**Remote-controlled mist-breathing toy dinosaur**

**Who and why**
- A toy brand wants a cartoon T-rex for children from three years, to sell beside its other radio toys. A contract maker builds it.
- It must look alive: it travels, roars and breathes glowing mist.

**What it does**
- Obeys the brand's 2.4 GHz handset, which has two keys: forward and turn. Range at least 10 m.
- Travels at 0.15 m/s or more on hard, flat indoor floors. Carpet is not required.
- Turns round within a clear circle of 0.6 m, without tipping over.
- Legs and head move as it travels. Arms are posed by hand and stay put.
- Blows cool, lit mist from the open mouth, with no hot parts. At least 12 ml of usable water per filling.

**Limits**
- At most 260 mm high, 250 mm long and 200 mm wide.
- At most 700 g with cells.
- 6 V from AA cells, with an hour's play per set.

**Rough use**
- Children will push it, hold it back and grip its legs while it runs. Nothing may break.
- A 10 N push on a hand, beyond the arm's travel, must do no harm.
- Overfilling must not wet the electrics.

**Standards**
- EN 71 and IEC 62115. The cell cover needs a tool, and its fixings stay with it when it is opened.

**Volume, cost and making**
- 100,000 a year.
- A cheap product: cost decides between working solutions.
- The maker is a plastics moulder with hand assembly lines. Moulds with slides are costly here, so each slide needs a reason. There is no automatic assembly.

The designer's answer:

**What the brief comes down to**

The toy is tall and top-heavy, carries water above its electronics, and will be stalled by hand every day. I take 600 g as the working mass, or 5.9 N. The load cases are steady rolling, a blocked wheel, a gripped leg, a forced arm and an overfilled tank.

**Moving and steering**

1. **It rolls, and the legs only act.** True walking would balance a 230 mm toy on one foot at each step, with more joints and motors. Instead it stands on two 30 mm rear wheels and a pair of small front rollers under a belly post, 65 mm ahead. The lowest heel stays about 6 mm off the floor through its stroke.

2. **One motor steers.** Two driven wheels would need a second motor, gear train and motor bridge. The handset has only two keys, so forward and reverse are enough. Only the right rear wheel is driven. The front fork trails its pivot by 5 mm: going forward it rests straight against one stop, and in reverse it swings to a second stop at 30 degrees. The toy then backs round. The turning centre lies about 65.7 / tan 30° = 114 mm to one side, so the outer toes sweep a circle of about 0.43 m.

3. **Three gear stages.** A small 6 V motor turns at about 7,000 rpm under load. Stages of 10:30, 10:40 and 10:42 give 50.4 to 1, so the wheels turn at about 140 rpm: 140 / 60 × π × 0.030 = 0.22 m/s. Two stages would need about 7:1 each. At module 0.5 the last gear would have a radius near 18 mm, more than the 15 mm wheel.

4. **Slip clutches guard the gears.** The axle and the crank shaft each have a sprung dog with six 30-degree ribs, estimated to slip at 0.075 N·m. At the output gear that is 0.075 / 0.0105 = 7.1 N on a tooth. With a 3.5 mm face and a form factor near 0.27, the root stress is 7.1 / (3.5 × 0.5 × 0.27) = 15 MPa. Acetal yields near 65 MPa and moist PA6 near 40, so the teeth carry a stall; their fatigue under repeated slipping is to be tested. The dog slides on the splines of a nylon collar, because friction on the small hexagon could lock it.

**Making it look alive**

5. **Legs and head share the motor.** A 48-tooth gear turns a cross shaft with a crank at each end, a quarter turn apart. Each pin has a 4.6 mm throw and works in a forked lever 22 mm from the hip: asin(4.6 / 22) = 12 degrees each way. An eccentric on the same shaft rocks a lever, whose rod turns the head 16 degrees each way.

6. **Arms hold by friction.** A keyed cap squeezes an O-ring by 0.4 mm against the body. A peg in a slot ends the swing 5 degrees back and 25 degrees forward. The slot is blind, with a 1.6 mm floor, because an open one would let an overfill into the body.

| Axis | Needed | Available |
|---|---|---|
| Drive wheel | 5.9 N × 0.05 × 15 mm = 4 mN·m rolling | 40 mN·m rated |
| Crank, per leg | 30 g × 25 mm gives 7 mN·m at the hip; × 4.6 / 17.4 = 2 mN·m | 40 × 48 / 42 = 46 mN·m rated, shared with the wheel |
| Front swivel | journal friction | a small side push from the drive, so all its bearings are greased |

**Cool mist above the electronics**

7. **A vibrating mesh makes the mist.** A heater breaks the brief, and a fan adds a second motor. A 16 mm mesh disc at 110 kHz needs neither. Water reaches it by gravity from a tank behind the throat wall. A silicone ring clamps the disc with about 21 N. Red lamps stand on both sides of the outlet.

8. **The filler ends outside.** The tank's spout passes through the crown and stops level with the skin, sealed with epoxy. An overfill therefore runs off outside. On its way down it can enter the speaker's holes, so the speaker is a waterproof one, and silicone seals its rim to the seat. A soft plug covers the spout and the seal. The tank holds about 18 ml, of which 14 ml lies above the disc's port.

**Skins, cells and leads**

9. **Body and head split down the middle.** Both halves draw sideways without slides, and the raised scales flatten toward the seam so that they release. Walls are 2 mm ABS on body and head, and 1.6 mm on the limbs. All seam screws go in from the right. Spikes are soft TPE, trapped in the seam, and the brows are PVC.

10. **Four AA cells sit in the tail's root.** Their centre lies about 19 mm behind the rear axle, which helps to balance the overhanging head. Two screws with reduced shanks stay captive in the door.

11. **Leads stay short.** The main board and the speaker sit in the left half, so the right half closes without wires. Four leads pass through the neck's 24.8 mm bore, near the turning axis. They are to end in keyed plugs, which aren't drawn yet.

**Making**

- Injection moulding for all plastic pieces; at 100,000 a year the moulds pay. Only the tank needs a slide, for its spout.
- Acetal for gear case, cranks and wheels. PA6 for the gears and levers that run against acetal.
- Shafts cut from 2.5 mm stainless hexagon bar, grooved for clips.
- Contacts stamped from phosphor bronze strip; springs coiled.
- Disc seal pressed in silicone.
- Bought: motor, speaker, mesh disc, lamps, switch, cells, aerial, pins, clips, O-rings and 26 screws.

**Assembly and service**

1. Build the gearbox with motor, clutches, left crank and wheels.
2. Weld the tank and screw it to the throat over seal and disc. Test for leaks.
3. Lay the mist unit in the left head half, close the head, seal the spout, then fit mouth and plug.
4. Screw the limbs to the body halves.
5. Load the left body half: speaker in a bead of silicone, board, switch, battery box, swivel, gearbox, spikes, and the head with the neck lever. Then add the eccentric and the right crank.
6. Close with the right half, drive four screws, fit cells and door, and test.

For repair, the four body screws open the body. The head stays shut, because the mouth and the spout are glued across its seam, so a worn mesh disc cannot be replaced.

**Check against the brief**

- Size: met, about 233 high, 223 long and 173 mm wide, against 260, 250 and 200.
- Mass: 600 g is an estimate; to be weighed.
- Speed: 0.22 m/s by working; to be tested under load.
- Turning circle: about 0.43 m by working; to be tested, since the tyres slip.
- Tipping: to be tested. The front rollers span only 18 mm, so the centre of mass must first be worked out and set against the wheels' outline.
- Radio range: to be tested.
- Moving legs and head: met, 12 and 16 degrees each way.
- Arms that stay put: to be tested. It depends on the O-ring's friction.
- Roar: a 27 mm speaker is fitted; its loudness is to be tested.
- Cool, lit mist: no heater is used; the look is to be tested.
- Water: met, 14 ml above the port for the 12 ml asked.
- Supply: met, four AA cells in series give 6 V.
- Hour's play: to be tested. The draw is 0.3 + 0.3 + 0.03 + 0.15 = 0.78 A.
- Stalling and gripped legs: to be tested. Near the ends of a leg's stroke, toggle action raises the pin force beyond what the clutch can limit. That force and the strength of the 3 mm pin and its lever must be worked out before release; if they fall short, the lever needs some give.
- 10 N on a hand: to be tested. At the claw tips it puts about 30 N on the stop peg.
- Overfilling: not met. The water runs off outside as long as the epoxy joint is sound. The speaker's silicone bead and the blind slots behind the arms stop it there, but it can still get in at the seams, the gap round the neck and the hip bearings. Before release, three seals must be worked out, which the model doesn't have: one for seams that spikes and switch interrupt, one for a neck that must still turn freely, and one for hips that must still swing freely. An overfill is then to be tested.
- Standards: tool-opened door and captive screws are provided; certification to be tested.
- Cost: not costed; moulds, bought parts and hand assembly are still to be priced.

Weak spots:
- The gear case clears the floor by only 1.8 mm, so door sills stop the toy. The brief asks only for flat floors.
- The swivel has little torque to spare and depends on its grease. If it sticks, the toy can't turn. This stays open until the side push and the friction are worked out.
- The left crank passes the motor's end with 0.9 mm nominal clearance, or 0.7 mm after the shaft's end play. The tolerances are still to be added up.

design.py (build123d, millimetres) builds the pieces and their assembly, and ends with product, the parts list, where each made piece names the folder of its shop programs. Its other words: bodies: what moves as one, the first standing still; joins: how the copies of a body hold; joints: a tree, each at 0 in the pose drawn; stops: copies that meet at the end of a range; loops: pins that close a linkage; couples: gears, screws, belts and cables; followers: pushed along until they touch; rolls: how it runs on the floor; cables: drawn only; order: each copy with the way it comes from, and how far; show: about six seconds of the product at work; along: threaded on before the wire is fixed; pushed: stays until it is moved on; yearly: how many are made in a year; spec: the ratings, loads, sizes and flows of such a product; drives: what moves each axis. Part 1 of 3:

FILE: design.py
import math
import random
from functools import cache

from build123d import *


# Pieces are drawn in side view: x forward, y up from the floor, z to the toy's right.
WALL, THIN = 2.0, 1.6  # skin shells; limb shells, liners and cases
DRAFT = 0.7  # degrees
SLOPE = math.tan(math.radians(DRAFT))
PLAY = 0.2
PILOT, CLEAR, BOSS, WELL = 2.1, 2.9, 5.2, 6.2  # for 2.6 tapping screws
SMALL_PILOT, SMALL_CLEAR, SMALL_BOSS = 1.8, 2.4, 4.4  # for 2.2 tapping screws


def polar(start, length, angle):
    return (start[0] + length * math.cos(math.radians(angle)), start[1] + length * math.sin(math.radians(angle)))


def bearing(a, b):
    return math.degrees(math.atan2(b[1] - a[1], b[0] - a[0]))


# A row is one section of a shell: its two ends on the seam (x, y, x, y), its height, its fullness (2 is an ellipse) and its skew.
# A swell lifts or sinks the skin: x, y, length, breadth, angle, height.
BODY = [(-47, 129, 51, 117, 50, 2.1, 0), (-51, 116, 47, 99, 49, 2.1, 0), (-57, 104, 47, 71, 47, 2.2, 0), (-62, 94, 49, 35, 45, 2.5, 0.1),
        (-66, 90, 12, 14, 44, 3.0, 0.1), (-71, 89, -45, 19, 41, 3.1, 0.1), (-81, 91, -83, 33, 35, 2.5, 0.1), (-95, 97, -108, 62, 28, 2.2, 0),
        (-111, 109, -121, 87, 21, 2.1, 0), (-124, 118, -136, 101, 15, 2.1, 0), (-141, 120, -148, 107, 10, 2, 0)]
BODY_SWELLS = [(25, 83, 20, 26, 0, 3), (-24, 31, 44, 20, 0, 3)]  # shoulder, flank
BODY_SCALES = [(30, 108), (30, 101), (8, 100), (4, 80), (-44, 58), (-50, 34), (-70, 25), (-160, 100), (-150, 130), (-52, 118), (-10, 113)]
BELLY_PLATES = [[(60, 103), (47, 107), (41, 110), (36.5, 106), (38.5, 96), (40, 89), (60, 90.5)], [(60, 89.7), (39, 88.2), (40.5, 78), (41, 68.5), (60, 68.5)],
                [(60, 67.7), (40, 67.7), (40, 60), (36, 55), (35, 48), (60, 41.5)], [(60, 40.7), (34, 47.4), (28, 41), (23, 36), (21, 30), (8, 24), (8, 12), (60, 12)]]
BELLY_RISE = 1.0
BODY_SCREWS = [(39, 102), (39, 45), (-96, 76), (-123, 105)]
POST_X, POST_R, POST_Y = 14.5, 21, 7.5
HIP_RECESS, HIP_FLOOR = [((-18, 51), 27), ((-9, 45), 31)], 34
SHOULDER, SOCKET_FLOOR = (22, 82.5), 35.5
SOCKET = [(SHOULDER, 15), ((24, 61), 13.5)]
SPEAKER, SPEAKER_D, SPEAKER_H, SPEAKER_SEAT = (-8, 93), 27, 8.5, 38  # the size of a 27 mm speaker
SPEAKER_HOLES = [(x - 4.8 * k, y) for x, y, count in ((1.5, 96, 3), (3.5, 91, 5), (1.5, 86.5, 5)) for k in range(count)]
CLAMP_SCREWS = [(-27, 100), (-27, 87)]

NECK_Y, NECK_TILT, NECK_TURN, NECK_R = 116.5, 5.5, 16, 14
HEAD = [(-49, -8, 49, -8, 49, 2, 0), (-48, 3, 49, 2, 49, 2, 0), (-54, 12, 49, 10, 50, 2.1, -0.1), (-76, 30, 46, 18, 53, 2.1, 0),
        (-88, 60, 41, 25, 54, 2, 0.1), (-71, 92, 39, 32, 50, 2.2, 0.2), (-35, 109, 41, 39, 44, 2.4, -0.1), (-3, 117, 46, 45, 36, 2.4, -0.2),
        (14, 102, 50, 53, 32, 2.1, -0.1), (26, 108, 54, 63, 28, 2.2, 0), (44, 113, 58, 72, 25, 2.3, 0), (56, 102, 58, 84, 17, 2.2, 0)]
HEAD_SWELLS = [(-1, 80, 30, 24, 30, -10), (22, 80, 40, 19, 52, 6), (-11, 61, 30, 10, -12, 2), (-20, 53, 26, 9, -22, -1.5), (-2, 103, 26, 10, 10, 4)]  # eye socket, muzzle, cheek roll, its crease, brow ridge
HEAD_SCALES = [(22, 69), (6, 58), (-6, 50), (-9, 36), (-10, 3), (-60, 3), (-100, 55), (-70, 110), (-44, 96), (-42, 76), (-24, 69), (-10, 62), (4, 65), (18, 74)]
HEAD_SCREWS = [(46, 90), (36, 5), (-70, 42)]
LIP_Y, LIP_ANGLE, CHEEK_X, JAW_X, CHIN_Y, CHIN_KNEE = 49, 34.5, -1.5, -4.5, 13, 50
LIP_SHEAR = math.tan(math.radians(LIP_ANGLE))
EYE, EYE_R, EYE_CAP, EYE_AXIS = (-2, 85, 27), 23, 3, (0.3, 0.15, 0.94)
NOSTRIL, WRINKLES = (40, 101), [(23.5, 97), (24.5, 89)]
BROW_AXIS, BROW_RISE = (0.38, 0.42, 0.82), 10
# A lock of the brow, from its root to its tip: x, y, half width, height, depth.
BROW_LOCKS = [[(-10, -4, 3, 11, 8), (-16, -9, 7.5, 12.5, 11), (-25, -12.5, 10, 10.5, 12), (-35, -13.5, 9.5, 8, 9), (-44, -13, 6, 4.5, 4.5), (-51, -12.5, 2, 2, 2)],
              [(0, 4, 3, 13, 7), (-8, 2, 6.5, 15, 9), (-19, 0, 9, 11.5, 10), (-29, 0.5, 8.5, 7.5, 8), (-37, 1.5, 5.5, 4.5, 4.5), (-42, 2, 2, 2, 2)],
              [(11, 8, 3, 10, 6), (3, 9, 6.5, 14.5, 7), (-7, 10.5, 9, 12.5, 8), (-16, 13, 8, 8, 7), (-24, 14.5, 5, 4.5, 4.5), (-29, 15, 2, 2, 2)],
              [(17, 11, 3, 6, 4), (12.5, 13, 6, 10, 5), (6, 16.5, 8, 10, 6), (-1, 20, 7, 7, 6), (-7, 22.5, 4.5, 4, 4), (-12, 24, 2, 2, 2)]]
BROW_LID = [(19, 10.5, 2.5, 6.5, 4), (13, 9.5, 6.5, 11.5, 5), (3, 8, 10, 15, 6), (-7, 2.5, 10.5, 14.5, 7), (-14, -7, 8, 11, 9), (-20, -18, 3, 5, 8)]
# A tooth: its root on the rim (x, half width, level), its tip likewise, and the depth of the gap in front of it. Upper levels count down from the lip.
LOWER_TEETH = [(2, 54.5, 3.5, 1, 51, 38, 6), (10, 53, 4, 8, 46.5, 35.5, 4), (17, 51, 5.5, 15.5, 43.5, 35.5, 4), (25, 48, 7.5, 22, 40.5, 36, 4.5), (33, 43, 9, 29, 36.5, 36.5, 5.5),
               (43, 38, 9.5, 36.5, 32, 38, 6.5), (54.5, 34, 10.5, 46.5, 28.5, 40.5, 8), (66, 26, 15, 54.5, 21.5, 42.5, 9), (73.5, 9.5, 19.5, 59.5, 7.5, 43.5, 8)]
UPPER_TEETH = [(2.5, 49.3, 0, 2, 47.5, 7.5, 3), (8, 47.3, 0, 7, 45, 8.5, 3.5), (13.5, 44.5, 0, 12, 42, 9, 4), (18, 41.7, 0, 16.5, 39, 9.5, 4), (24, 38, 0, 22, 35.3, 10, 5),
               (31, 33.5, 0, 29.5, 30.7, 11.5, 6), (40, 28.8, 0, 38.5, 26.5, 14, 7), (51, 24, 0, 48.5, 21, 16, 6.5), (57.3, 9, 0, 55.5, 7.5, 16.5, 5)]
FLOOR_Y, PALATE_DROP, LEDGE, CREST, JAW_BULGE = 26.5, 3.2, 3.5, 1.0, 21
PALATE_Z = (PALATE_DROP - THIN) * math.cos(math.radians(LIP_ANGLE))
LOWER_ROW = [(2, 30.5), (11, 30), (21, 27.5), (30, 24), (39, 19), (45.5, 10.5), (47.5, 0)]
UPPER_ROW = [(13, 28), (21, 25.5), (29, 22.5), (37, 19.5), (45, 15.5), (50.5, 8.5), (52, 0)]
TONGUE = [(-6, -14, -6, 14, 3.5, 2.2, 0), (-3, -20, -3, 20, 5, 2.4, 0), (6, -18, 6, 18, 5, 2.4, 0), (19, -16, 19, 16, 4.8, 2.4, 0), (30, -13, 30, 13, 4.5, 2.2, 0), (37, -7, 37, 7, 3.5, 2, 0)]
TONGUE_PEGS = [(4, 9), (24, -8)]
THROAT_X, OUTLET_Y, LAMP_X = -9, 42, 16
THROAT_W, THROAT_TOP, TAB_W, TAB = 42.5, 16, 47.5, (-10, -3.5)
PALATE_ARCH = [(-13, -25, -13, 25, 15, 2.3, 0), (0, -23, 0, 23, 14, 2.3, 0), (14, -18, 14, 18, 10, 2.2, 0), (27, -9, 27, 9, 5, 2, 0)]
DISC_D, DISC_T, SEAL_D, SEAL_T, SEAL_SQUEEZE, PORT = 16, 0.7, 19, 3.6, 0.3, 8  # for a 16 mm mesh disc
TANK_W, TANK_LOW, TANK_HIGH, TANK_DEEP = 24, -13, 54, 16
TANK_SCREWS, MIST_SCREWS = [(16, -9), (-16, 9)], [(0, 6), (0, 38)]
SPOUT_D, SPOUT_BORE, SPOUT_TOP = 9, 6.4, 109
SPOUT_LIP = 4  # a lip rises from there through the crown, and ends level with its skin, so that an overfill runs off outside
PLUG_D, PLUG_T, PLUG_TAB, PLUG_DOME = 20, 2, 17, (24, 90)  # the cap is part of a ball: its centre ahead of the spout, and its radius
# A spike: half length, half width, height, lean of its tip.
SPIKES = {"Crest": (11, 6, 11, -2), "Large spike": (9.5, 6, 14, 0), "Middle spike": (8.5, 5.5, 12, 2), "Small spike": (6.5, 4.5, 9.5, 2), "End spike": (4, 3, 6, 0)}
BACK_SPIKES = [("Large spike", (-61, 98)), ("Middle spike", (-86, 94)), ("Small spike", (-106, 106)), ("End spike", (-126, 117))]
HEAD_SPIKES = [("Crest", (-56, 97)), ("End spike", (-83, 60))]
SPIKE_ROOT, SPIKE_FLANGE, SPIKE_SQUEEZE = 4.2, 1.2, 0.2

# Limb rows have two heights: outer shell, inner shell.
LEG = [(-4, 80, -18, 80, 7, 7, 2, 0), (10, 72, -33, 72, 17, 17, 2, 0), (18, 57, -39, 57, 22, 23, 2.1, 0), (18, 42, -36, 42, 20, 22, 2.1, 0),
       (8, 33, -38, 33, 15, 14, 2.1, 0), (2, 30, -41, 30, 15, 13, 2.1, 0), (21, 27, -43, 27, 21, 19, 2.5, -0.2), (23, 20, -44, 20, 24.5, 22, 2.6, -0.3),
       (24, 12, -40, 12, 26, 23, 2.6, -0.3), (25, 6, -35, 6, 27, 24, 2.6, -0.3)]
LEG_Z, SOLE_Y, LEG_PEGS = 59.5, 12, [(-12, 73), (-33, 22), (12, 20)]
LEG_SCALES = [(14, 62), (8, 76), (-12, 82), (-42, 64), (-48, 17), (-12, 16.5), (-14, 24), (-30, 28), (-30, 36), (-6, 38), (-4, 56)]
SHIN_SCALES = [(24, 56), (6, 56), (0, 34), (20, 34)]
TOES = [(5, 14.5, 10, 23.5, 9, 12), (11.5, 0.5, 8, 26.5, 11, 13), (13.5, -13.5, 5, 19.5, 7.3, 11)]  # root x and z, splay, length, half width, height
UPPER_ARM = [(26, 95.5, 18, 95.5, 4.5, 4, 2, 0), (34, 89.5, 9, 88.5, 9.5, 7, 2.2, 0), (32, 78.5, 10, 76.5, 10, 6.5, 2.2, 0), (29, 67, 12, 66, 8.5, 6, 2.2, 0), (26, 57, 16, 56, 6, 4.5, 2, 0)]
LOWER_ARM = [(18, 68, 23, 60, 5, 3.5, 2, 0), (23, 75, 31, 62, 10, 5, 2.2, 0), (31, 83, 38, 70, 11, 7.5, 2.4, 0), (39.5, 85.5, 44.5, 70.5, 12, 12, 2.6, 0), (47, 83, 51, 71, 12.5, 12.5, 2.8, 0)]
ARM_Z, ARM_PEGS = 44, [(21, 63), (36, 78.5)]
ARM_SCALES = [[(31, 92), (18, 97), (9, 84), (12, 62), (17, 68), (24, 80)], [(23, 62), (29, 62), (37, 73), (32, 79), (24, 71)]]
HAND, HAND_LEAN, WRIST = (56, 67.5), 14, -8.5
FINGERS, FINGER_L, CLAW_D = [(0, 0), (-5.5, 10), (-5.5, -10)], 17.5, 8.3
TENON = (4, 6, 10, 14)  # the hand's tenon (half neck, half head, from, to)
JOURNAL, KEY, KEY_H, KEY_FLOOR, KEYED_T = 11, 5.5, 3, 6.5, 3  # the limbs' pivots
ARM_RANGE, ARM_STOP, STOP_D = (-5, 25), (14.5, -93), 4  # set by hand; a peg (radius, angle) ends the swing in a slot behind the arm
CAP_Z, CORD, CORD_SQUEEZE = 22.5, 2, 0.4  # a cap squeezes an O-ring, whose friction holds the arm

# Drive: 10:30, 10:40 and 10:42 to the axle, 10:48 to the cranks
MODULE, PINION, FIRST, SECOND, OUTPUT, CRANK_TEETH, SHIFT = 0.5, 10, 30, 40, 42, 48, 0.3
centres = lambda teeth: MODULE * (PINION + teeth) / 2 - 0.05  # the play of the bearings opens each mesh by 0.2
WHEEL_R, WHEEL_Z, WHEEL_W, RIM_R = 15, 26.5, 6, 12.5
HUB = (-0.8, 4.2)  # along the wheel
AXLE = (-47, WHEEL_R)
SECOND_AT = polar(AXLE, centres(OUTPUT), 80)
FIRST_AT = polar(SECOND_AT, centres(SECOND), 115)
MOTOR_AT = polar(FIRST_AT, centres(FIRST), 55)
CRANK_AT = polar(SECOND_AT, centres(CRANK_TEETH), 42)
HEX, HEX_BORE, PIN = 2.5, 3.05, 2
CASE_LOW, CASE_HIGH, CASE_WALL, MOTOR_D, MOTOR_FLATS, MOTOR_L = 0.2, 17.7, 1.9, 20.1, 15.4, 25
FIRST_Z, MESH_Z, SECOND_Z, FACE = 5, 9.5, 13.5, 3  # the levels of the three meshes, and the width of a wheel
COLLAR_Z, DOG_Z, DOG_R, DOG_LIFT, SPRING_D, SPRING_WIRE = -8.9, 5.3, 5.8, 1.3, 8.2, 0.8  # a slip clutch on the axle and one on the crank shaft
RIB_H, RIB_TOP, RIB_FLANK = 0.8, 0.6, 30  # the ribs of its dog
SPLINE_CORE, SPLINE_D, SPLINE_W, SPLINE_END = 4.6, 6, 1.1, DOG_Z + 3  # the dog slides on the splines of the spring collar
CASE_SCREWS = [(-58.8, 28.5), (-32, 21.3), (-19.3, 47.2)]
BAY_AT, BAY_ANGLE = (-87, 49), 38
CASE_EARS = [(-14, 31), polar(MOTOR_AT, 24.5, BAY_ANGLE)]
# Quartered cranks swing each leg by a forked lever, 12 degrees each way from its middle
LINK_ANGLE, HIP_ARM, THROW, LINK_PIN, LEG_MIDDLE, PHASE = 39, 22, 4.6, 3, 11, {1: 55, -1: 145}
HIP, HIP_SWING = polar(CRANK_AT, HIP_ARM, LINK_ANGLE), math.degrees(math.asin(THROW / HIP_ARM))
CRANK_PIN = {side: polar(CRANK_AT, THROW, LINK_ANGLE + phase) for side, phase in PHASE.items()}
SHAFT_TURN = LINK_ANGLE + (PHASE[1] + PHASE[-1]) / 2
LEVER_T, HIP_LEVER_Z, NECK_LEVER_Z, CRANK_Z = 2.4, 27.3, 19.8, 22.5
RELIEF_X, RELIEF = 5.3, 0.8  # the tip of the crank's web is stepped back to pass the motor's end
HIP_BOSS_Z, SHOULDER_BOSS_Z = HIP_LEVER_Z + KEYED_T + PLAY, CAP_Z + KEYED_T + CORD - CORD_SQUEEZE
# An eccentric on the crank shaft rocks the neck lever, whose rod turns the head
ECCENTRIC, ECCENTRIC_R, NECK_ARM, PIVOT_ANGLE, PIVOT_D, ROD_D, NOTCH_Y = 2, 4.5, 17, 76, 4.6, 4, -12.5
NECK_PIVOT = polar(CRANK_AT, NECK_ARM, PIVOT_ANGLE)
NECK_SWING = math.degrees(math.asin(ECCENTRIC / NECK_ARM))
LEVER_ANGLE = PIVOT_ANGLE - NECK_SWING
ECCENTRIC_AT = polar(CRANK_AT, ECCENTRIC, LEVER_ANGLE + 90)
ROD_AT = polar((0, NECK_Y), NOTCH_Y, 90 - NECK_TILT)
ROD_Z = NECK_LEVER_Z + LEVER_T / 2
SWIVEL_X, TRAIL, ROLLER_R, ROLLER_Z, ROLLER_W, SPINDLE, STEER = 23, 5, 8, 5, 4, 5, 30
SWIVEL_DECKS, LUG_L, LUG_T = (20.5, 32, 37), 7, 2  # two decks guide the spindle, and the third rests on its tip
UPPER_JOURNAL = 3  # the spindle is slimmer in the upper deck, so that it swings lightly
CELL_PITCH, CELL_L, CELL_GAP, BAY_W, BAY_BOSS = 14.6, 50.3, 2, 30.9, 15.6  # four AA cells
BAY_L, BAY_FLANGE, BAY_TAPER, DOOR_T = CELL_L + 2 * CELL_GAP, 16, 0.55, 1.8
DOOR_LIP, DOOR_SCREW_L, SHANK_D, SHANK_L = 0.7, 14, 1.8, 7.5  # each door screw is captive: its reduced shank runs in a lip of the door
STRIP, STRIP_W, PAD, STUD, STUD_AT, BARB, BEND_R = 0.25, 6.4, 2.6, 1.6, 2, (3, 0.4), 0.75  # contacts
BOARD_AT, BOARD_ANGLE, BOARD_Z, BOARD, BOARD_HOLES = (10.5, 53), 32, -19, (50, 30), [(-21, 0), (21, 0)]
SOCKETS, AERIAL = {"motor": (-20, 11), "supply": (-12, 11), "speaker": (-2, 11), "head": (6, 11)}, (21.5, -12)  # pin 1 of each, at a pitch of 2
MIST_BOARD, MIST_STAND, MIST_SOCKET_Y, PAD_X, LAMP_PADS, DISC_PADS = (24, 40), 5.5, -10, 10, (-17.5, -13.9), (-1.8, 1.8)
SWITCH_AT, SWITCH_BODY, KNOB, SWITCH_THROW, SWITCH_PITCH = (-117, 82), (12.7, 6.7, 6.4), 3.9, 1.9, 4.7

SIDE = Plane((0, 0, 0), x_dir=(0, -1, 0), z_dir=(-1, 0, 0)).location
NECK = Pos(0, NECK_Y) * Rot(0, 0, -NECK_TILT)
SKULL = NECK * Rot(0, NECK_TURN, 0)
UPRIGHT = Rot(-90, 0, 0)  # z up
LIP = Pos(0, LIP_Y) * Rot(0, 0, LIP_ANGLE) * Rot(90, 0, 0)  # z into the mouth
GULLET = Pos(THROAT_X, OUTLET_Y) * Rot(0, 90, 0)  # z forward
BAY = Pos(BAY_AT) * Rot(0, 0, BAY_ANGLE) * Rot(0, 90, 0)  # z along the cells
PALM = Pos(HAND) * Rot(0, 0, HAND_LEAN) * UPRIGHT
TANK_Z = -THIN - SEAL_T
SPOUT_X = THROAT_X + TANK_Z - TANK_DEEP / 2


def at_eye(side, way):
    axis = Vector(way[0], way[1], side * way[2]).normalized()
    return Plane(Vector(EYE[0], EYE[1], side * EYE[2]), x_dir=Vector(1, 0, 0) - axis * axis.X, z_dir=axis).location


# Sculpted surfaces

def flowing(rows, steps):
    """Rows at even steps along the smooth curve that the given ones guide."""
    rows = [[2 * a - b for a, b in zip(rows[0], rows[1])], *rows, [2 * a - b for a, b in zip(rows[-1], rows[-2])]]
    out = []
    for i in range((len(rows) - 3) * steps + 1):
        k = min(i // steps, len(rows) - 4)
        t = i / steps - k
        shares = ((1 - t) ** 3, 3 * t**3 - 6 * t**2 + 4, -3 * t**3 + 3 * t**2 + 3 * t + 1, t**3)
        out.append([sum(s * v for s, v in zip(shares, column)) / 6 for column in zip(*rows[k:k + 4])])
    return out


def normals(net):
    def at(i, j):
        along = net[min(i + 1, len(net) - 1)][j] - net[max(i - 1, 0)][j]
        return along.cross(net[i][min(j + 1, len(net[i]) - 1)] - net[i][max(j - 1, 0)]).normalized()

    way = math.copysign(1, at(len(net) // 2, len(net[0]) // 2).Z)
    return [[at(i, j) * way for j in range(len(net[i]))] for i in range(len(net))]


def through(points):
    return Edge.make_spline(points, parameters=list(range(len(points))))


class Skin:
    """One side of a sculpted shell, standing on its seam at z = 0."""

    def __init__(self, rows, swells=(), round_start=False, round_end=True, steps=4, across=24):
        def tip(row):
            x, y = (row[0] + row[2]) / 2, (row[1] + row[3]) / 2
            return [*(c + (v - c) * 0.15 for v, c in zip(row[:4], (x, y, x, y))), row[4] * 0.15, 2, 0]

        net = []
        for x0, y0, x1, y1, height, full, skew in flowing([tip(rows[0])] * round_start + list(rows) + [tip(rows[-1])] * round_end, steps):
            net.append([])
            for k in range(across + 1):
                cos, sin = math.cos(k * math.pi / across), math.sin(k * math.pi / across) * (k < across)
                reach = (abs(cos) ** full + sin**full) ** (-1 / full)
                share = (1 - reach * cos) / 2 + skew * (1 - (reach * cos) ** 2) / 2
                net[-1].append(Vector(x0 + (x1 - x0) * share, y0 + (y1 - y0) * share, height * reach * sin))

        def shaped(p, n):
            lift, here = 0, (p.X, p.Y)
            for x, y, length, breadth, angle, height in swells:
                a, b = polar((0, 0), math.hypot(here[0] - x, here[1] - y), bearing((x, y), here) - angle)
                lift += height * max(1 - (a / length) ** 2 - (b / breadth) ** 2, 0) ** 3
            lean = 0.03 * p.Z * (1 - n.Z)
            return Vector(p.X - n.X * lean, p.Y - n.Y * lean, p.Z + lift * p.Z**2 / (p.Z**2 + min(200, rows[1][4] ** 2 / 4)))

        self.net = [[shaped(p, n) for p, n in zip(*pair)] for pair in zip(net, normals(net))]
        self.normals = normals(self.net)
        self.spots = [(p, n) for pair in zip(self.net, self.normals) for p, n in zip(*pair)]

    def sections(self, depth):
        rows = [[p - n * depth for p, n in zip(*pair)] for pair in zip(self.net, self.normals)]
        for row in rows:
            for edge, first, second in ((0, 1, 2), (-1, -2, -3)):
                row[edge], row[first] = Vector(row[edge].X, row[edge].Y), Vector(row[first].X, row[first].Y, max(row[first].Z, 0.45 * row[second].Z))
        for row in (rows[0], rows[-1]):
            across = (row[-1] - row[0]).normalized().cross(Vector(0, 0, 1))
            row[:] = [p - across * across.dot(p - row[0]) for p in row]
        return rows

    @cache
    def solid(self, depth=0):
        """All that lies deeper than depth under the skin."""
        return Solid.make_loft([Wire([through(row), Edge.make_line(row[-1], row[0])]) for row in self.sections(depth)])

    def rim(self, depth):
        rows = self.sections(depth)
        back, front = [row[0] for row in rows], [row[-1] for row in rows]
        return Face(Wire([through(back), Edge.make_line(back[-1], front[-1]), through(front), Edge.make_line(front[0], back[0])]))

    def height(self, x, y):
        near = sorted(self.spots, key=lambda s: (s[0].X - x) ** 2 + (s[0].Y - y) ** 2)[:4]
        shares = [1 / (0.3 + (p.X - x) ** 2 + (p.Y - y) ** 2) for p, n in near]
        return sum(s * (p.Z - (n.X * (x - p.X) + n.Y * (y - p.Y)) / max(n.Z, 0.2)) for s, (p, n) in zip(shares, near)) / sum(shares)

    def seat(self, near):
        """A place on the seam, with z out of the skin and x along the seam."""
        edge = min(self.rim(0).edges(), key=lambda e: e.distance_to((*near, 0)))
        point = edge.closest_points((*near, 0))[0]
        out = edge.tangent_at(point).cross(Vector(0, 0, 1))
        out *= math.copysign(1, out.dot(min(self.spots, key=lambda s: (s[0] - point).length)[1]))
        return Plane(point, x_dir=out.cross(Vector(0, 0, 1)), z_dir=out).location

    def welt(self, path, width, height):
        """A rounded bead along a path on the skin, fading out at both ends."""
        line, wires = through([Vector(p) for p in path]), []
        for k in range(13):
            at, across = line @ (k / 12), (line % (k / 12)).cross(Vector(0, 0, 1))
            swell = min(1, 0.15 + 2 * math.sin(math.pi * k / 12))
            feet = [at + across * width * share for share in (-0.6, -0.35, 0, 0.35, 0.6)]
            crown = [Vector(p.X, p.Y, self.height(p.X, p.Y) - 1.2 + (height + 1.2) * share * swell) for p, share in zip(feet, (0, 0.75, 1, 0.75, 0))]
            keel = Vector(at.X, at.Y, min(p.Z for p in crown) - 1.5)
            wires.append(Wire([through(crown), Edge.make_line(crown[-1], keel), Edge.make_line(keel, crown[0])]))
        return Solid.make_loft(wires)

    def scales(self, zone, pitch, gap, rise, keep_off=(), seed=1):
        """Raised plates that share out the zone, each by the corners of its foot and top. Their flanks draw along z, so they flatten toward the seam."""
        def inside(p):
            return sum((a[1] > p.Y) != (b[1] > p.Y) and p.X < a[0] + (b[0] - a[0]) * (p.Y - a[1]) / (b[1] - a[1]) for a, b in zip(zone, zone[1:] + zone[:1])) % 2

        dice, sites, out = random.Random(seed), [], []
        spots = [(tuple(p), p, n) for p, n in self.spots]
        for at, p, n in dice.sample(spots, len(spots)):
            room = pitch * dice.uniform(0.8, 1.2)
            if all(math.dist(at, other[0]) > room for other in sites):
                sites.append((at, p, n))
        for at, p, n in sites:
            if n.Z < 0.3 or not inside(p) or any(math.dist(at[:2], centre) < r + 0.55 * pitch for centre, r in keep_off):
                continue
            face = Plane(p, z_dir=n)
            cell = [polar((0, 0), 0.72 * pitch, 60 * k) for k in range(6)]
            for other, q, _ in sites:
                if 0 < math.dist(at, other) < 2 * pitch:
                    x, y = (q - p).dot(face.x_dir), (q - p).dot(face.y_dir)
                    cell = clipped(cell, (x, y), (math.hypot(x, y) - gap) / 2)
            cell = [a for a, b in zip(cell, cell[1:] + cell[:1]) if math.dist(a, b) > 0.9]
            if len(cell) < 4:
                continue
            reach = max(math.hypot(*c) for c in cell) + 0.6
            drops = [(q - p).dot(n) for other, q, _ in spots if math.dist(at, other) < reach]
            low, high = min(drops) - 0.25, max(drops) + rise
            if high - low < 2:
                foot = [face.from_local_coords(c) + Vector(0, 0, low / n.Z) for c in cell]
                top = [face.from_local_coords((0.78 * x, 0.78 * y)) + Vector(0, 0, high / n.Z) for x, y in cell]
                if min(q.Z for q in foot) > 1.5:
                    out.append((foot, top))
        return out


def clipped(cell, way, reach):
    beyond = [(x * way[0] + y * way[1]) / math.hypot(*way) - reach for x, y in cell]
    out = []
    for a, b, da, db in zip(cell, cell[1:] + cell[:1], beyond, beyond[1:] + beyond[:1]):
        out += [a] * (da <= 0) + ([tuple(u + (v - u) * da / (da - db) for u, v in zip(a, b))] if da * db < 0 else [])
    return out


def frustum(foot, top):
    sides = [(foot[k - 1], foot[k], top[k], top[k - 1]) for k in range(len(foot))]
    return Solid(Shell([Face(Wire.make_polygon(corners)) for corners in (foot, top, *sides)])).fix()


def scaled(solid, scales):
    """The solid with scales on its skin. Each flank runs down to the skin, and none meets another feature."""
    skin = solid.faces().filter_by(GeomType.BSPLINE).sort_by(SortBy.AREA)[-1]
    surface, faces, hems = skin.geom_adaptor(), [], []
    u0, u1, v0, v1 = surface.Bounds()
    grid = [(surface.Value(u, v).Coord(), u, v) for u in (u0 + (u1 - u0) * i / 40 for i in range(41)) for v in (v0 + (v1 - v0) * j / 60 for j in range(61))]

    def on_skin(start, way):
        nonlocal u, v
        while (miss := start - Vector(surface.Value(u, v))).cross(way).length > 1e-6:
            along_u, along_v = Vector(surface.DN(u, v, 1, 0)), Vector(surface.DN(u, v, 0, 1))
            turn = along_u.cross(along_v).dot(way)
            u, v = u + miss.cross(along_v).dot(way) / turn, v + along_u.cross(miss).dot(way) / turn
        return start - way * miss.dot(way)

    for foot, top in scales:
        first, sides = tuple(foot[-1]), range(len(foot))
        _, u, v = min(grid, key=lambda near: math.dist(near[0], first))
        low, high = ([ring[k - 1] + (ring[k] - ring[k - 1]) * (j / 5) for k in sides for j in range(5)] for ring in (foot, top))
        points = [on_skin(a, (b - a).normalized()) for a, b in zip(low, high)]
        runs = [(points + points[:1])[5 * k:5 * k + 6] for k in sides]
        hem = [Edge.make_spline(run) for run in runs]
        for k, run in enumerate(runs):
            faces.append(Face(Wire([hem[k], Edge.make_line(run[-1], top[k]), Edge.make_line(top[k], top[k - 1]), Edge.make_line(top[k - 1], run[0])])))
        faces.append(Face(Wire.make_polygon(top)))
        hems.append(Wire(hem))
    return Solid(Shell([skin.make_holes(hems), *faces, *(face for face in solid.faces() if face != skin)]))


def grown(outline, by):
    """The corners of an outline, moved outward."""
    ring = [Vector(p) for p in outline]
    way = math.copysign(1, sum(ring[k - 1].cross(ring[k]).Z for k in range(len(ring))))
    outs = [(ring[k] - ring[k - 1]).normalized().cross(Vector(0, 0, way)) for k in range(len(ring))]
    return [p + (a + b) * (by / (1 + a.dot(b))) for p, a, b in zip(ring, outs, outs[1:] + outs[:1])]


def prism(outline, z0, z1, slope=SLOPE, by=0):
    """An outline drawn from z0 to z1, widening on the way by slope."""
    return frustum(*([p + Vector(0, 0, z) for p in grown(outline, by + slope * abs(z - z0))] for z in (z0, z1)))


def recess(circles, floor, by=0):
    """A pocket from outside, down to its floor."""
    return Solid.extrude_taper(belt(circles, by + 25 * math.tan(math.radians(2))).moved(Pos(0, 0, floor + 25)), (0, 0, -25), 2)


def rib(a, b, z0, thick=1.2, z1=60):
    return prism([polar(p, thick / 2, bearing(a, b) + turn) for p, turn in ((a, 90), (a, -90), (b, -90), (b, 90))], z0, z1, 0.8 * SLOPE)


def peg(at, d, z0, z1, slope=SLOPE):
    """A round of diameter d at z0, widening toward z1 by slope."""
    base = Plane((*at, z0), x_dir=(0.8, 0.6, 0), z_dir=(0, 0, z1 - z0))
    return Solid.make_cone(d / 2, d / 2 + slope * abs(z1 - z0), abs(z1 - z0), base) if slope else Solid.make_cylinder(d / 2, abs(z1 - z0), base)


def tapered(at, d, mouth, end):
    """A hole that narrows from its mouth, for draft."""
    return peg(at, d, mouth, end, -SLOPE)


def box(x0, x1, y0, y1, z0, z1):
    return Solid.make_box(x1 - x0, y1 - y0, z1 - z0, Plane((x0, y0, z0)))


def rectangle(x0, x1, y0, y1):
    return [(x0, y0), (x1, y0), (x1, y1), (x0, y1)]


def flat(place, x, y, z):
    """Where a point of a placed piece lies in the side view."""
    return tuple((place * Pos(x, y, z)).position)[:2]


def belt(circles, by=0):
    """The outline that a belt takes round the circles (centre, radius)."""
    reach = lambda c, angle: c[1] + c[0][0] * math.cos(angle) + c[0][1] * math.sin(angle)
    order = [max(circles, key=lambda c: reach(c, math.radians(k))) for k in range(360)]
    order = [c for k, c in enumerate(order) if c != order[k - 1]]
    turns = [bearing(a[0], b[0]) - math.degrees(math.acos((a[1] - b[1]) / math.dist(a[0], b[0]))) for a, b in zip(order, order[1:] + order[:1])]
    edges = []
    for k, (at, r) in enumerate(order):
        start, sweep, (after, r_after) = turns[k - 1], (turns[k] - turns[k - 1]) % 360, order[(k + 1) % len(order)]
        edges.append(Edge.make_three_point_arc(*(polar(at, r + by, start + sweep * share) for share in (0, 0.5, 1))))
        edges.append(Edge.make_line(polar(at, r + by, turns[k]), polar(after, r_after + by, turns[k])))
    return Face(Wire(edges))


def hollowed(outside, room, tongues=()):
    """A shell from its outside, the room in it and the tongues on its rim, which meet only on the seam."""
    on_seam = lambda face: face.bounding_box(optimal=False).size.Z < 0.05 and abs(face.vertices()[0].Z) < 0.05
    inside = Compound([room, *tongues]).faces()
    (seam,), openings = outside.faces().filter_by(on_seam), inside.filter_by(on_seam)
    rim = [Face(seam.outer_wire(), [face.outer_wire() for face in openings])] + [Face(wire) for face in openings for wire in face.inner_wires()]
    return Solid(Shell(rim + [face for face in outside.faces() + inside if not on_seam(face)]))


def handed(shape, side):
    """The shape as drawn for the right (1), or mirrored for the left (-1)."""
    with BuildPart() as part:
        add(shape if side > 0 else shape.mirror(Plane.XY), clean=False)
    return part.part


def limb_skin(rows, outer, **words):
    return Skin([(*row[:4], row[4 if outer else 5], *row[6:]) for row in rows], round_start=True, **words)


TORSO = Skin(BODY, BODY_SWELLS, steps=5, across=26)
CRANIUM = Skin(HEAD, HEAD_SWELLS, steps=5, across=40)
THIGH = {outer: limb_skin(LEG, outer, round_end=False, across=20) for outer in (True, False)}
ARM_SKINS = {outer: [limb_skin(UPPER_ARM, outer, across=14), limb_skin(LOWER_ARM, outer, round_end=False, across=14)] for outer in (True, False)}
SWITCH = TORSO.seat(SWITCH_AT) * Pos(0, 0, -WALL - 0.7)
BOARD_PLACE = Pos(*BOARD_AT, BOARD_Z) * Rot(0, 0, BOARD_ANGLE)
CASE = [(AXLE, 11.3), (SECOND_AT, 10.9), (FIRST_AT, 8.4), (CRANK_AT, 12.9), *((at, 2) for at in CASE_SCREWS), *((polar(MOTOR_AT, k, BAY_ANGLE), 7.7) for k in (-4, 4))]


# Body

def spike_seats(skin, spikes, by=0):
    """For each spike: its hole in the seam, and the rib behind its flange."""
    holes, ribs = [], []
    for name, near in spikes:
        (a, b, *_), seat, back = SPIKES[name], skin.seat(near), -SPIKE_ROOT - SPIKE_FLANGE - 0.7
        holes.append(seat * Solid.extrude(Face(Wire.make_ellipse(a + by, b + by, Plane.XY.offset(-SPIKE_ROOT))), (0, 0, 2 * SPIKE_ROOT)))
        ribs.append(rib(flat(seat, -0.6 * a, 0, back), flat(seat, 0.6 * a, 0, back), -1))
    return holes, ribs


def wells(places, depth):
    return [peg(at, WELL + 1.5 * depth, WALL - 1.2 * depth, 60) for at in places]


def bosses(skin, places):
    """The left half's screw bosses and their pilot holes."""
    return [peg(at, BOSS, -1, 60) for at in places], [tapered(at, PILOT, -0.5, min(skin.height(*at) - 5, 18)) for at in places]


def seam_lip(skin, side, without):
    """The left half's tongue, or the right half's groove."""
    band = (skin.rim(0.9) - skin.rim(2.3) if side > 0 else skin.rim(1.0) - skin.rim(1.92)).cut(*without)
    return [Solid.extrude(face, (0, 0, 1.15 if side > 0 else -1)) for face in band.faces() if face.area > 6]


def patch(outline):
    return Face(Wire.make_polygon(outline))


def spot(at, r):
    return Face(Wire.make_circle(r, Plane((*at, 0))))


@cache
def torso(depth, relief=()):
    """The body's right side, as far as it lies deeper than depth under the skin."""
    with BuildPart() as part:
        add(TORSO.solid(depth))
        add((UPRIGHT * peg((POST_X, 0), 2 * (POST_R - depth), POST_Y - depth, 36, 0.035)) & box(-50, 50, 0, 50, 0, 50))
        for feature in relief:
            add(feature)
        add(NECK * prism(rectangle(-70, 70, -0.1 - depth, 40), -1, 60), mode=Mode.SUBTRACT)
        add(recess(HIP_RECESS, HIP_FLOOR - depth, depth), mode=Mode.SUBTRACT)
        add(recess(SOCKET, SOCKET_FLOOR - depth, depth), mode=Mode.SUBTRACT)
        add(peg(AXLE, 2 * WHEEL_R + 1.6 + 1.5 * depth, -1, 60), mode=Mode.SUBTRACT)  # wheel tunnel
    return part.part


def body_hollows(side, depth):
    """Screw wells on the right; on the left the hollow posts of the gearbox, behind the thigh."""
    return wells(BODY_SCREWS, depth) if side > 0 else [peg(at, 3 + 1.8 * depth, 8 + WALL - depth, 60) for at in CASE_EARS]


@cache
def body_outside():
    plates = TORSO.solid(-BELLY_RISE) & Compound([prism(outline, -1, 45, -SLOPE / 2) for outline in BELLY_PLATES])
    hip, hip_r = HIP_RECESS[0]
    arches = [TORSO.welt([polar(SHOULDER, 16.8, angle) for angle in range(-10, 191, 20)], 7, 2), TORSO.welt([polar(hip, hip_r + 1.7, angle) for angle in range(66, 180, 14)], 4.5, 1.1)]
    keep_off = [(at, 4) for at in BODY_SCREWS[2:]] + [(SHOULDER, 21), (hip, hip_r + 4), (HIP_RECESS[1][0], HIP_RECESS[1][1] + 1)] + [(flat(BAY, 0, y, -2), 11) for y in (-10, 0, 10)]
    with BuildPart() as part:
        add(torso(0, (*plates.solids(), *arches)))
        add([peg(HIP, JOURNAL + 5, HIP_FLOOR + 1.8, HIP_FLOOR - 1, 0), peg(SHOULDER, JOURNAL + 4, SOCKET_FLOOR + 1, SOCKET_FLOOR - 1, 0)])  # thrust rings
        add(box(POST_X - POST_R - 1, POST_X + POST_R + 1, POST_Y - 2 * WALL, POST_Y, 0, POST_R + 1))  # shuts the post until the shell is hollow
    return scaled(part.part, Skin(BODY, BODY_SWELLS, steps=18, across=90).scales(BODY_SCALES, 5.2, 0.9, 0.5, keep_off + spike_room(BACK_SPIKES)))


def spike_room(spikes):
    return [(near, 0.5 * SPIKES[name][0]) for name, near in spikes]


def body_notches(side, by=0):
    wide, slide = KNOB / 2 + 0.3, KNOB / 2 + SWITCH_THROW + 0.3
    return [*spike_seats(TORSO, BACK_SPIKES, by)[0], NECK * UPRIGHT * peg((0, 0), 2 * (NECK_R + PLAY + by), -4, 1, 0),
            *(UPRIGHT * peg((SWIVEL_X, 0), d + PLAY + by, y - 2, y + 2, 0) for d, y in zip((SPINDLE, UPPER_JOURNAL), SWIVEL_DECKS)),
            SWITCH * box(-slide - by, slide + by, -wide - by, wide + by, 0, 5),
            BAY * Solid.extrude(bay_face(THIN + PLAY + by).moved(Pos(0, 0, -12)), (0, 0, BAY_FLANGE + 10)),
            *[Solid.extrude_taper(belt(CASE, CASE_WALL + 0.5 + by).moved(Pos(0, 0, -1)), (0, 0, CASE_HIGH + THIN + 1.4 + by), DRAFT)] * (side > 0)]


def arm_stop_slot(around=0, under=0):
    """A blind slot, which keeps water out, or with a margin the pad that closes it from inside."""
    (reach, angle), (low, high) = ARM_STOP, ARM_RANGE
    short = math.degrees(0.15 / reach)
    with BuildSketch(Plane.XY.offset(SOCKET_FLOOR + 3)) as outline:
        SlotArc(Edge.make_three_point_arc(*(polar(SHOULDER, reach, angle + turn) for turn in (low + short, (low + high) / 2, high - short))), STOP_D + 2 * PLAY + 2 * around)
    return Solid.extrude(outline.sketch.face(), (0, 0, -3 - WALL - 2 * PLAY - under))


def body_half(side):
    spike_ribs = spike_seats(TORSO, BACK_SPIKES)[1]
    switch_rib = lambda x0, z0, x1, z1, top: rib(flat(SWITCH, x0, 0, z0), flat(SWITCH, x1, 0, z1), top)
    end, flank, back = SWITCH_BODY[0] / 2 + 0.75, SWITCH_BODY[1] / 2 + 0.15, -SWITCH_BODY[2] - 0.75
    low, high, top = SWIVEL_DECKS
    stop_x = polar(polar((SWIVEL_X, 0), -LUG_L, -STEER), LUG_T / 2, 90 - STEER)[0]
    swung = math.radians(STEER) * (side < 0)
    stop = LUG_L * math.sin(swung) + LUG_T / 2 * math.cos(swung) + 0.03
    with BuildPart() as room:  # ribs, decks and bosses
        add(torso(WALL))
        add(body_hollows(side, WALL), mode=Mode.SUBTRACT)
        add([peg(HIP, JOURNAL + 3.6, HIP_BOSS_Z, 60), peg(SHOULDER, JOURNAL + 4.6, SHOULDER_BOSS_Z, 60)], mode=Mode.SUBTRACT)
        add(arm_stop_slot(2.5, THIN), mode=Mode.SUBTRACT)  # the floor behind the arm's stop slot
        add([rib((POST_X - POST_R - 1, low), (POST_X + POST_R + 1, low), -1, THIN)] + [rib((stop_x - 1.5, y), (SWIVEL_X + 7, y), -1, THIN) for y in (high, top)], mode=Mode.SUBTRACT)
        add([rib((stop_x, low), (stop_x, top), stop), rib((SWIVEL_X + 5.5, low), (SWIVEL_X + 5.5, top), -1)], mode=Mode.SUBTRACT)
        add([rib(flat(BAY, 0, y0, z), flat(BAY, 0, y1, z), top) for y0, y1, z, top in ((-5, 5, BAY_FLANGE - 0.7, 19), (-2.2, 2.2, BAY_L + THIN + 0.7, 11))], mode=Mode.SUBTRACT)
        add(rib(flat(BAY, 0, 0, BAY_L - 1), flat(BAY, 0, 0, BAY_L + THIN + 0.7), BAY_BOSS - 0.4, 2.7), mode=Mode.SUBTRACT)  # keys the battery box's far end
        add(rib(*(flat(BAY, 0, BAY_W / 2 + THIN + 0.95, z) for z in (-9, 2)), -1), mode=Mode.SUBTRACT)
        add([switch_rib(x, 1.5, x, back - 0.7, -1) for x in (-end, end)] + [switch_rib(-end, back, end, back, 0.8), switch_rib(0, 1.5, 0, back, flank)], mode=Mode.SUBTRACT)
        add(spike_ribs[1:], mode=Mode.SUBTRACT)  # the battery box backs the first spike
        if side > 0:
            add(rib(polar(NECK_PIVOT, 3.5, 115), polar(NECK_PIVOT, 11, 100), NECK_LEVER_Z + LEVER_T + PLAY), mode=Mode.SUBTRACT)  # keeps the neck lever on its pin
            holes = [peg(at, CLEAR, -1, 3, 0) for at in BODY_SCREWS]
        else:
            posts, holes = bosses(TORSO, BODY_SCREWS)
            board, clamp = [flat(BOARD_PLACE, x, y, 0) for x, y in BOARD_HOLES], SPEAKER_SEAT - SPEAKER_H
            add(posts + [peg(at, SMALL_BOSS, -BOARD_Z, 60) for at in board] + [peg(at, SMALL_BOSS, clamp, 60) for at in CLAMP_SCREWS], mode=Mode.SUBTRACT)
            add([peg(at, BOSS + 1, -1, 9) for at in CASE_EARS], mode=Mode.SUBTRACT)
            add([rib(polar(at, 2.2, way), polar(at, 17, way), 10) for at, way in zip(CASE_EARS, (-90, BAY_ANGLE + 15))], mode=Mode.SUBTRACT)  # gussets of the gearbox's posts
            add(rib(*(polar(MOTOR_AT, k, BAY_ANGLE) for k in (-4, 4)), MOTOR_L + 2 - CASE_LOW + 0.05), mode=Mode.SUBTRACT)  # backs the motor
            add(peg(SPEAKER, SPEAKER_D + 2.6, SPEAKER_SEAT - 2, 60) - peg(SPEAKER, SPEAKER_D + 0.2, 30, SPEAKER_SEAT, 0) - tapered(SPEAKER, SPEAKER_D - 0.9, 30, 61), mode=Mode.SUBTRACT)
            holes += [peg(at, PILOT, -0.5, 11) for at in CASE_EARS] + [tapered(at, SMALL_PILOT, z - 0.5, z + 6.5) for places, z in ((board, -BOARD_Z), (CLAMP_SCREWS, clamp)) for at in places]
            holes += [peg(at, 1.5, SPEAKER_SEAT - 1, 60, 0) for at in SPEAKER_HOLES]
    gaps = [patch(rectangle(-66, 40, 0, 33)), NECK * patch(rectangle(-70, 70, -3, 40)), patch([flat(BAY, 0, y, z) for y, z in rectangle(-19, 19, -12, 12)]), spot(flat(SWITCH, 0, 0, 0), 10)]
    gaps += [spot(flat(TORSO.seat(near), 0, 0, 0), SPIKES[name][0] + 1.5) for name, near in BACK_SPIKES] + [spot((-148, 113), 12)]
    lip = seam_lip(TORSO, side, gaps)
    with BuildPart() as part:
        add(hollowed(body_outside(), room.part, lip * (side < 0)), clean=False)
        holes += [peg(HIP, JOURNAL + PLAY, HIP_BOSS_Z - PLAY, 60), peg(SHOULDER, JOURNAL + PLAY, SHOULDER_BOSS_Z - PLAY, 60), arm_stop_slot(), box(-50, 50, 0, POST_Y, -1, 50)]
        add(holes + lip * (side > 0) + body_hollows(side, 0) + body_notches(side), mode=Mode.SUBTRACT)
    return handed(part.part, side)


def bay_face(by, ears=True):
    with BuildSketch() as outline:
        RectangleRounded(BAY_W + 2 * by, BAY_W + 2 * by, 8 + by)
        if ears:
            with Locations((-BAY_BOSS, 0), (BAY_BOSS, 0)):
                Circle(1.1 + by)
    return outline.sketch.face()


def make_body_right():
    return body_half(1)


def make_body_left():
    return body_half(-1)


# Head

@cache
def skull(depth):
    with BuildPart() as part:
        add(CRANIUM.solid(depth))
        add(prism(rectangle(-70, 70, -30, 0.1 + depth), -1, 60), mode=Mode.SUBTRACT)
        add(prism(rectangle(JAW_X + 3 - depth, 70, CHIN_Y - depth, 22 + depth), -1, 60), mode=Mode.SUBTRACT)  # the deck that the jaw stands round
    return part.part


def chin_plate():
    """The underside of the chin, which fills the jaw and rises with its rim."""
    stations = [each for each in tooth_stations(LOWER_TEETH, 3) if each.root.X > 30 and each.root.Y < 0.01]
    edge = [each.inner(max(CHIN_Y, each.root.Z + 2.2) + 0.3, 0.15) for each in stations]
    knee, top = (CHIN_KNEE, CHIN_Y - 0.9), (edge[-1].X + 2, edge[-1].Z + 0.3)
    side = prism([(x, y + way * 1.25) for way, line in ((-1, ((24, knee[1]), knee, top)), (1, (top, knee, (24, knee[1])))) for x, y in line], 0, 46, -0.8 * SLOPE)
    return side & UPRIGHT * prism([(26, 1), (26, edge[0].Y), *((p.X, p.Y) for p in edge[:-1]), (edge[-1].X, 1)], 5, 30, 0)


def neck_spigot():
    """The stem that turns in the body, with its retaining flange and the notched flange that the neck lever works."""
    with BuildPart() as part:
        with BuildSketch():
            Polygon((0, 1), (NECK_R, 1), (NECK_R, -2.4), (NECK_R + 3.5, -2.7), (NECK_R + 3.5, -4), (NECK_R, -4.3), (NECK_R, NOTCH_Y + 1.2),
                    (28, NOTCH_Y + 0.7), (28, NOTCH_Y - 0.7), (0, NOTCH_Y - 1.7), align=None)
        revolve(axis=Axis((0, 0, 0), (0, -1, 0)), revolution_arc=180)
    return part.part


@cache
def head_outside():
    keep_off = [(HEAD_SCREWS[2], 4), (EYE[:2], 20)] + spike_room(HEAD_SPIKES)
    with BuildPart() as part:
        add(skull(0))
        add([neck_spigot(), chin_plate()])
        add(CRANIUM.welt([polar(NOSTRIL, 2.6, angle) for angle in range(20, 301, 40)], 3.4, 1.4))
        add([CRANIUM.welt([(x + 1.5, y + 3.5), (x, y), (x - 0.5, y - 3.5)], 2.6, 0.5) for x, y in WRINKLES])
    return scaled(part.part, Skin(HEAD, HEAD_SWELLS, steps=14, across=110).scales(HEAD_SCALES, 5, 1.3, 0.4, keep_off))


def mouth():
    corner = (CHEEK_X, LIP_Y + CHEEK_X * LIP_SHEAR)
    lips = [(CHIN_KNEE - 2, 34), (90, 34), polar(corner, 100, LIP_ANGLE), corner, (CHEEK_X, 38), (JAW_X, 31)]
    return frustum(*([(x, CHIN_Y + 1 + SLOPE * z, z) for x in (JAW_X, CHIN_KNEE - 2)] + [(x, y, z) for x, y in lips] for z in (-2, 60)))


def eyeball(by):
    return Pos(EYE) * Rot(90, 0, 0) * Solid.make_sphere(EYE_R + by)


def head_notches(by=0):
    """The openings along the seam: for the spikes, the leads and the tank's spout."""
    return [*spike_seats(CRANIUM, HEAD_SPIKES, by)[0], UPRIGHT * peg((0, 0), 2 * (NECK_R - THIN + by), NOTCH_Y - 3, 4, 0), UPRIGHT * peg((SPOUT_X, 0), SPOUT_D + 0.4 + by, 100, 116, 0)]

def head_half(side):
    spike_ribs = spike_seats(CRANIUM, HEAD_SPIKES)[1]
    tab = (THROAT_X - THIN - 0.1, THROAT_X + 0.1, OUTLET_Y + TAB[0] - 0.1, OUTLET_Y + TAB[1] + 0.1)
    with BuildPart() as room:  # ribs and bosses
        add(skull(WALL))
        add(spike_ribs + [prism(rectangle(*tab), THROAT_W + 0.5, 60, by=1.2)], mode=Mode.SUBTRACT)
        posts, holes = (wells(HEAD_SCREWS, WALL), [peg(at, CLEAR, -1, 3, 0) for at in HEAD_SCREWS]) if side > 0 else bosses(CRANIUM, HEAD_SCREWS)
        chin = HEAD_SCREWS[1]
        add(posts + [rib(chin, (chin[0], CHIN_Y - 1 if side > 0 else 1), -1, 4.6)], mode=Mode.SUBTRACT)
    gaps = [patch(rectangle(-70, 70, -30, 4)), patch(rectangle(0, 70, 0, 93)), spot((SPOUT_X, SPOUT_TOP), 8)]
    gaps += [spot(flat(CRANIUM.seat(near), 0, 0, 0), SPIKES[name][0] + 1.5) for name, near in HEAD_SPIKES]
    lip = seam_lip(CRANIUM, side, gaps)
    with BuildPart() as part:
        add(hollowed(head_outside(), room.part, lip * (side < 0)), clean=False)
        holes += [mouth(), eyeball(0.05), prism(rectangle(*tab), TAB_W + 0.15, 40)]
        if side > 0:
            rod = (SKULL.inverse() * Pos(*ROD_AT, ROD_Z)).position
            notch = rectangle(rod.X - ROD_D / 2 - 0.25, rod.X + ROD_D / 2 + 0.25, NOTCH_Y - 3, NOTCH_Y + 3)
            holes += [prism(notch, 16, 30), prism(notch, 24, 30, 0.5)]  # flared beyond the rod's travel, to take it in
            holes += lip + wells(HEAD_SCREWS, 0)
        add(holes + head_notches(), mode=Mode.SUBTRACT)
    return handed(part.part, side)


def make_head_right():
    return head_half(1)


def make_head_left():
    return head_half(-1)


def make_eye():
    with BuildPart() as part:
        with BuildSketch(Plane.XZ):
            Circle(EYE_R)
            Circle(EYE_R - THIN, mode=Mode.SUBTRACT)
            Polygon(*rectangle(0, EYE_R + 1, EYE_CAP, EYE_R + 1), align=None, mode=Mode.INTERSECT)
        revolve(axis=Axis.Z)
    return part.part


def lock(rows, flutes=0):
    """A pointed lock, combed into flutes on its upper side, and widest on the plane z = 0."""
    rows = flowing([(*rows[0][:2], 0.5, 0.8, 0.8), *rows, (*rows[-1][:2], 0.4, 0.4, 0.4)], 2)
    line, wires = through([Vector(row[:2]) for row in rows[2:-2]]), []
    for k, (x, y, half, high, deep) in enumerate(rows):
        across = line.tangent_at(min(max((k - 2) / (len(rows) - 5), 0), 1)).cross(Vector(0, 0, 1))
        at = lambda angle, z: Vector(x, y, z * math.sin(angle)) + across * half * math.cos(angle)
        count = 2 * flutes
        if flutes:
            crown = [at(math.pi * j / count, high * (1 - 0.06 * (j % 2))) for j in range(count + 1)]
            edges = [Edge.make_line(a, b) for a, b in zip(crown, crown[1:])]
        else:
            crown = [at(math.pi * j / 8, high) for j in range(9)]
            edges = [through(crown)]
        wires.append(Wire([*edges, through([crown[-1], *(at(math.pi * j / 6, -deep) for j in range(5, 0, -1)), crown[0]])]))
    return Solid.make_loft(wires)


def brow_pockets(by=0):
    """The hollows behind the locks."""
    out = []
    for rows in BROW_LOCKS:
        plan = []
        for k in range(1, 5):
            x, y, half, high, _ = rows[k]
            turn, wide = bearing(rows[k - 1], rows[k + 1]), min(0.52 * half, 4.5) + by
            at = polar((x, y), (-4, 0, 0, 2)[k - 1], turn)
            plan.append((*polar(at, wide, turn + 90), *polar(at, wide, turn - 90), high + 11.3 + by, 3, 0))
        out.append(Pos(0, 0, -14) * Skin(plan, round_start=True, steps=3, across=12).solid())
    return out


def under_brow(by):
    """What the brow lies on: the skull and the eye."""
    home = (at_eye(1, BROW_AXIS) * Pos(0, 0, BROW_RISE)).inverse()
    return [home * CRANIUM.solid(-by), home * eyeball(by)]


@cache
def brow():
    with BuildPart() as part:
        add(lock(BROW_LID))
        for rows in BROW_LOCKS:
            add(lock(rows, flutes=11))
        for hollow in under_brow(0.1) + brow_pockets():
            add(hollow, mode=Mode.SUBTRACT)
    return part.part


def make_brow_right():
    return brow()


def make_brow_left():
    with BuildPart() as part:
        add(brow().mirror(Plane.XZ))
    return part.part


# Mouth

class Station:
    """One upright section of a row of teeth. Levels count from the rim toward the tips, and shear tilts the whole row with the lip."""

    def __init__(self, root, tip, way, crest, shear):
        self.root, self.tip, self.way, self.crest, self.shear = root, tip, way, crest, shear
        self.lean = max((root - tip).dot(way) - CREST, 0.5)

    def at(self, out, level):
        p = self.tip + self.way * out
        return Vector(p.X, p.Y, level - self.shear * p.X)

    def out(self, level):
        t = (level - self.root.Z) / (self.tip.Z - self.root.Z)
        return CREST + self.lean * (1 - 0.35 * t - 0.65 * t * t)

    def inner(self, level, by=0):
        return self.at(self.out(level) - WALL - by, level)

    def wall(self, ledge):
        """The wall with its tooth, the ledge for the liner, and the groove that cores the tooth."""
        top, under, foot = self.crest, ledge - THIN, -CREST - 0.5
        face, middle, width = self.out(top), (ledge + top) / 2, self.out(ledge) - foot
        levels = lambda end: [self.root.Z + (end - self.root.Z) * k / 2 for k in range(3)]
        outer = [(self.out(ledge), ledge), (self.out(middle) + 0.1 * (width - 2), middle), (face + 0.3, top), (face - CREST, top)]
        inner = [(face - CREST, top), (face - 2 * CREST - 0.2, top), ((foot + face - 2 * CREST) / 2, middle), (foot, ledge)]
        share = min(max((width - 4.4) / (width - 2), 0), 1 - 2.4 / (top - ledge))
        deep = under + 0.3 + min(share * 4, 1) * (THIN + share * (top - ledge))
        start = self.out(under) - WALL
        back = min(foot + THIN, start - 1)
        apex = min(max((1 - share) * (foot + width / 2) + share * (face - CREST), back + 0.45), start - 0.45)
        corners = [self.at(*p) for p in ((foot, ledge), (foot - LEDGE, ledge), (foot - LEDGE, under), (back, under), (apex - 0.35, deep), (apex + 0.35, deep), (start, under))]
        return Wire([through([self.at(self.out(z), z) for z in levels(ledge)]), *(Edge.make_bezier(*(self.at(*p) for p in flank)) for flank in (outer, inner)),
                     *(Edge.make_line(a, b) for a, b in zip(corners, corners[1:])), through([self.inner(z) for z in levels(under)[::-1]]),
                     Edge.make_line(self.inner(self.root.Z), self.at(self.out(self.root.Z), self.root.Z))])


def tooth_stations(teeth, steps=6, shear=0):
    """From behind the right corner of the mouth to behind the left one."""
    both = [(x, -y, z, u, -v, w) for x, y, z, u, v, w, _ in teeth] + [row[:6] for row in teeth[::-1]]
    beyond = lambda a, b: [a[0] - 8, a[1] + 0.2 * (a[1] - b[1]), a[2], a[3] - 8, a[4] + 0.2 * (a[4] - b[4]), a[5]]
    both = [beyond(*both[:2]), *both, beyond(*both[:-3:-1])]
    roots, tips = (through([Vector(row[k:k + 3]) for row in both]).geom_adaptor() for k in (0, 3))
    gaps, out = [row[6] for row in (teeth[0], *teeth, *teeth[-2::-1], teeth[0])], []
    for i in range((len(both) - 1) * steps + 1):
        t = i / steps
        root, tip, along = Vector(roots.Value(t)), Vector(tips.Value(t)), Vector(roots.DN(t, 1)) + Vector(tips.DN(t, 1))
        wave = 2 * abs(math.cos(math.pi * t)) ** 1.3 - 1 if 0.5 <= t <= len(both) - 1.5 else -1
        out.append(Station(root, tip, Vector(along.Y, -along.X).normalized(), tip.Z - gaps[min(int(t), len(gaps) - 1)] * (1 - wave) / 2, shear))
    return out


def make_lower_jaw():
    with BuildPart() as part:
        add(Solid.make_loft([station.wall(FLOOR_Y) for station in tooth_stations(LOWER_TEETH)]))
        with BuildSketch(Plane.XZ):
            Polygon((-20, 0), (JAW_X + 3.5, 0), (JAW_X, JAW_BULGE), (JAW_X + 0.1, 31), (CHEEK_X + 0.05, 38), (CHEEK_X + 0.3, 50), (-20, 50), align=None)
        extrude(amount=70, both=True, mode=Mode.SUBTRACT)
    return part.part


def make_upper_teeth():
    with BuildPart() as part:
        add(Solid.make_loft([station.wall(PALATE_DROP) for station in tooth_stations(UPPER_TEETH, shear=LIP_SHEAR)]))
        split(bisect_by=Plane((CHEEK_X + 0.15, 0, 0), z_dir=(1, 0, -2 * SLOPE)))
    return part.part


def make_mouth_floor():
    edge = [tuple(station.at(-CREST - 0.7, 0))[:2] for station in tooth_stations(LOWER_TEETH, 2)[2:-2]]
    with BuildPart() as part:
        with BuildSketch():
            Polygon((THROAT_X, -THROAT_W), (JAW_X, -THROAT_W), *edge, (JAW_X, THROAT_W), (THROAT_X, THROAT_W), align=None)
            with Locations(*TONGUE_PEGS, *row_pegs(LOWER_ROW)):
                Circle(1.15, mode=Mode.SUBTRACT)
        extrude(amount=THIN)
    return part.part


def palate_arch(depth):
    return Pos(0, 0, PALATE_Z) * Skin(PALATE_ARCH, across=16).solid(depth).mirror(Plane.XY)


def make_palate():
    to_lip = LIP.inverse() * Pos(0, LIP_Y) * Rot(90, 0, 0)
    edge = [flat(to_lip, *station.inner(PALATE_DROP - THIN, 1.2)) for station in tooth_stations(UPPER_TEETH, 2, LIP_SHEAR)[2:-2]]
    with BuildPart() as part:
        with BuildSketch(Plane.XY.offset(PALATE_Z)):
            Polygon((-14, edge[0][1]), *edge, (-14, edge[-1][1]), align=None)
        extrude(amount=-2.2)  # its back stands a little into the head, as a spigot
        add(palate_arch(0))
        add(palate_arch(THIN), mode=Mode.SUBTRACT)
        add([peg(at, 2.3, -2, 3, 0) for at in row_pegs(UPPER_ROW)], mode=Mode.SUBTRACT)
        split(bisect_by=Plane(LIP.inverse() * GULLET).offset(0.1))
    return part.part


def row_pegs(row):
    return [(row[1][0], side * (row[1][1] - 3.5)) for side in (-1, 1)] + [(row[-1][0] - 3.5, 0)]


def inner_teeth(row):
    """A strip with a row of round teeth, and smaller ones between them."""
    line = through([Vector(x, -y) for x, y in row[:-1]] + [Vector(p) for p in row[::-1]])
    beside = lambda t, by: line @ t + (line % t).cross(Vector(0, 0, by))
    count = round(line.length / 6.6)
    with BuildPart() as part:
        with BuildSketch():
            Polygon(*(tuple(beside(k / count, 3.3))[:2] for k in range(count + 1)), *(tuple(beside(k / count, -5.8))[:2] for k in range(count, -1, -1)), align=None)
        extrude(amount=1.2)
        add([Pos(beside((k + 0.5) / count, 0)) * bud(2.7, 6.2) for k in range(count)])
        add([Pos(beside(k / count, -3.6)) * bud(1.7, 4.6) for k in range(1, count)])
        add([peg(tuple(beside((k + 0.5) / count, 0))[:2], 2.5, -1, 3.4, -0.04) for k in range(count)], mode=Mode.SUBTRACT)  # cores
        add([peg(at, 2.2, -1.5, 0.3, 0) for at in row_pegs(row)])
    return part.part


def bud(r, height):
    with BuildPart() as part:
        with BuildSketch(Plane.XZ):
            with BuildLine():
                Polyline((0, height), (0, 0.6), (r, 0.6), (0.97 * r, height - 1.25 * r))
                Bezier((0.97 * r, height - 1.25 * r), (0.95 * r, height - 0.6 * r), (0.5 * r, height), (0, height))
            make_face()
        revolve(axis=Axis.Z)
    return part.part


def make_lower_inner_teeth():
    return inner_teeth(LOWER_ROW)


def make_upper_inner_teeth():
    return inner_teeth(UPPER_ROW)


def tongue(depth):
    return Skin(TONGUE, [(10, 0, 40, 9, 0, -2)], round_start=True, across=24).solid(depth)
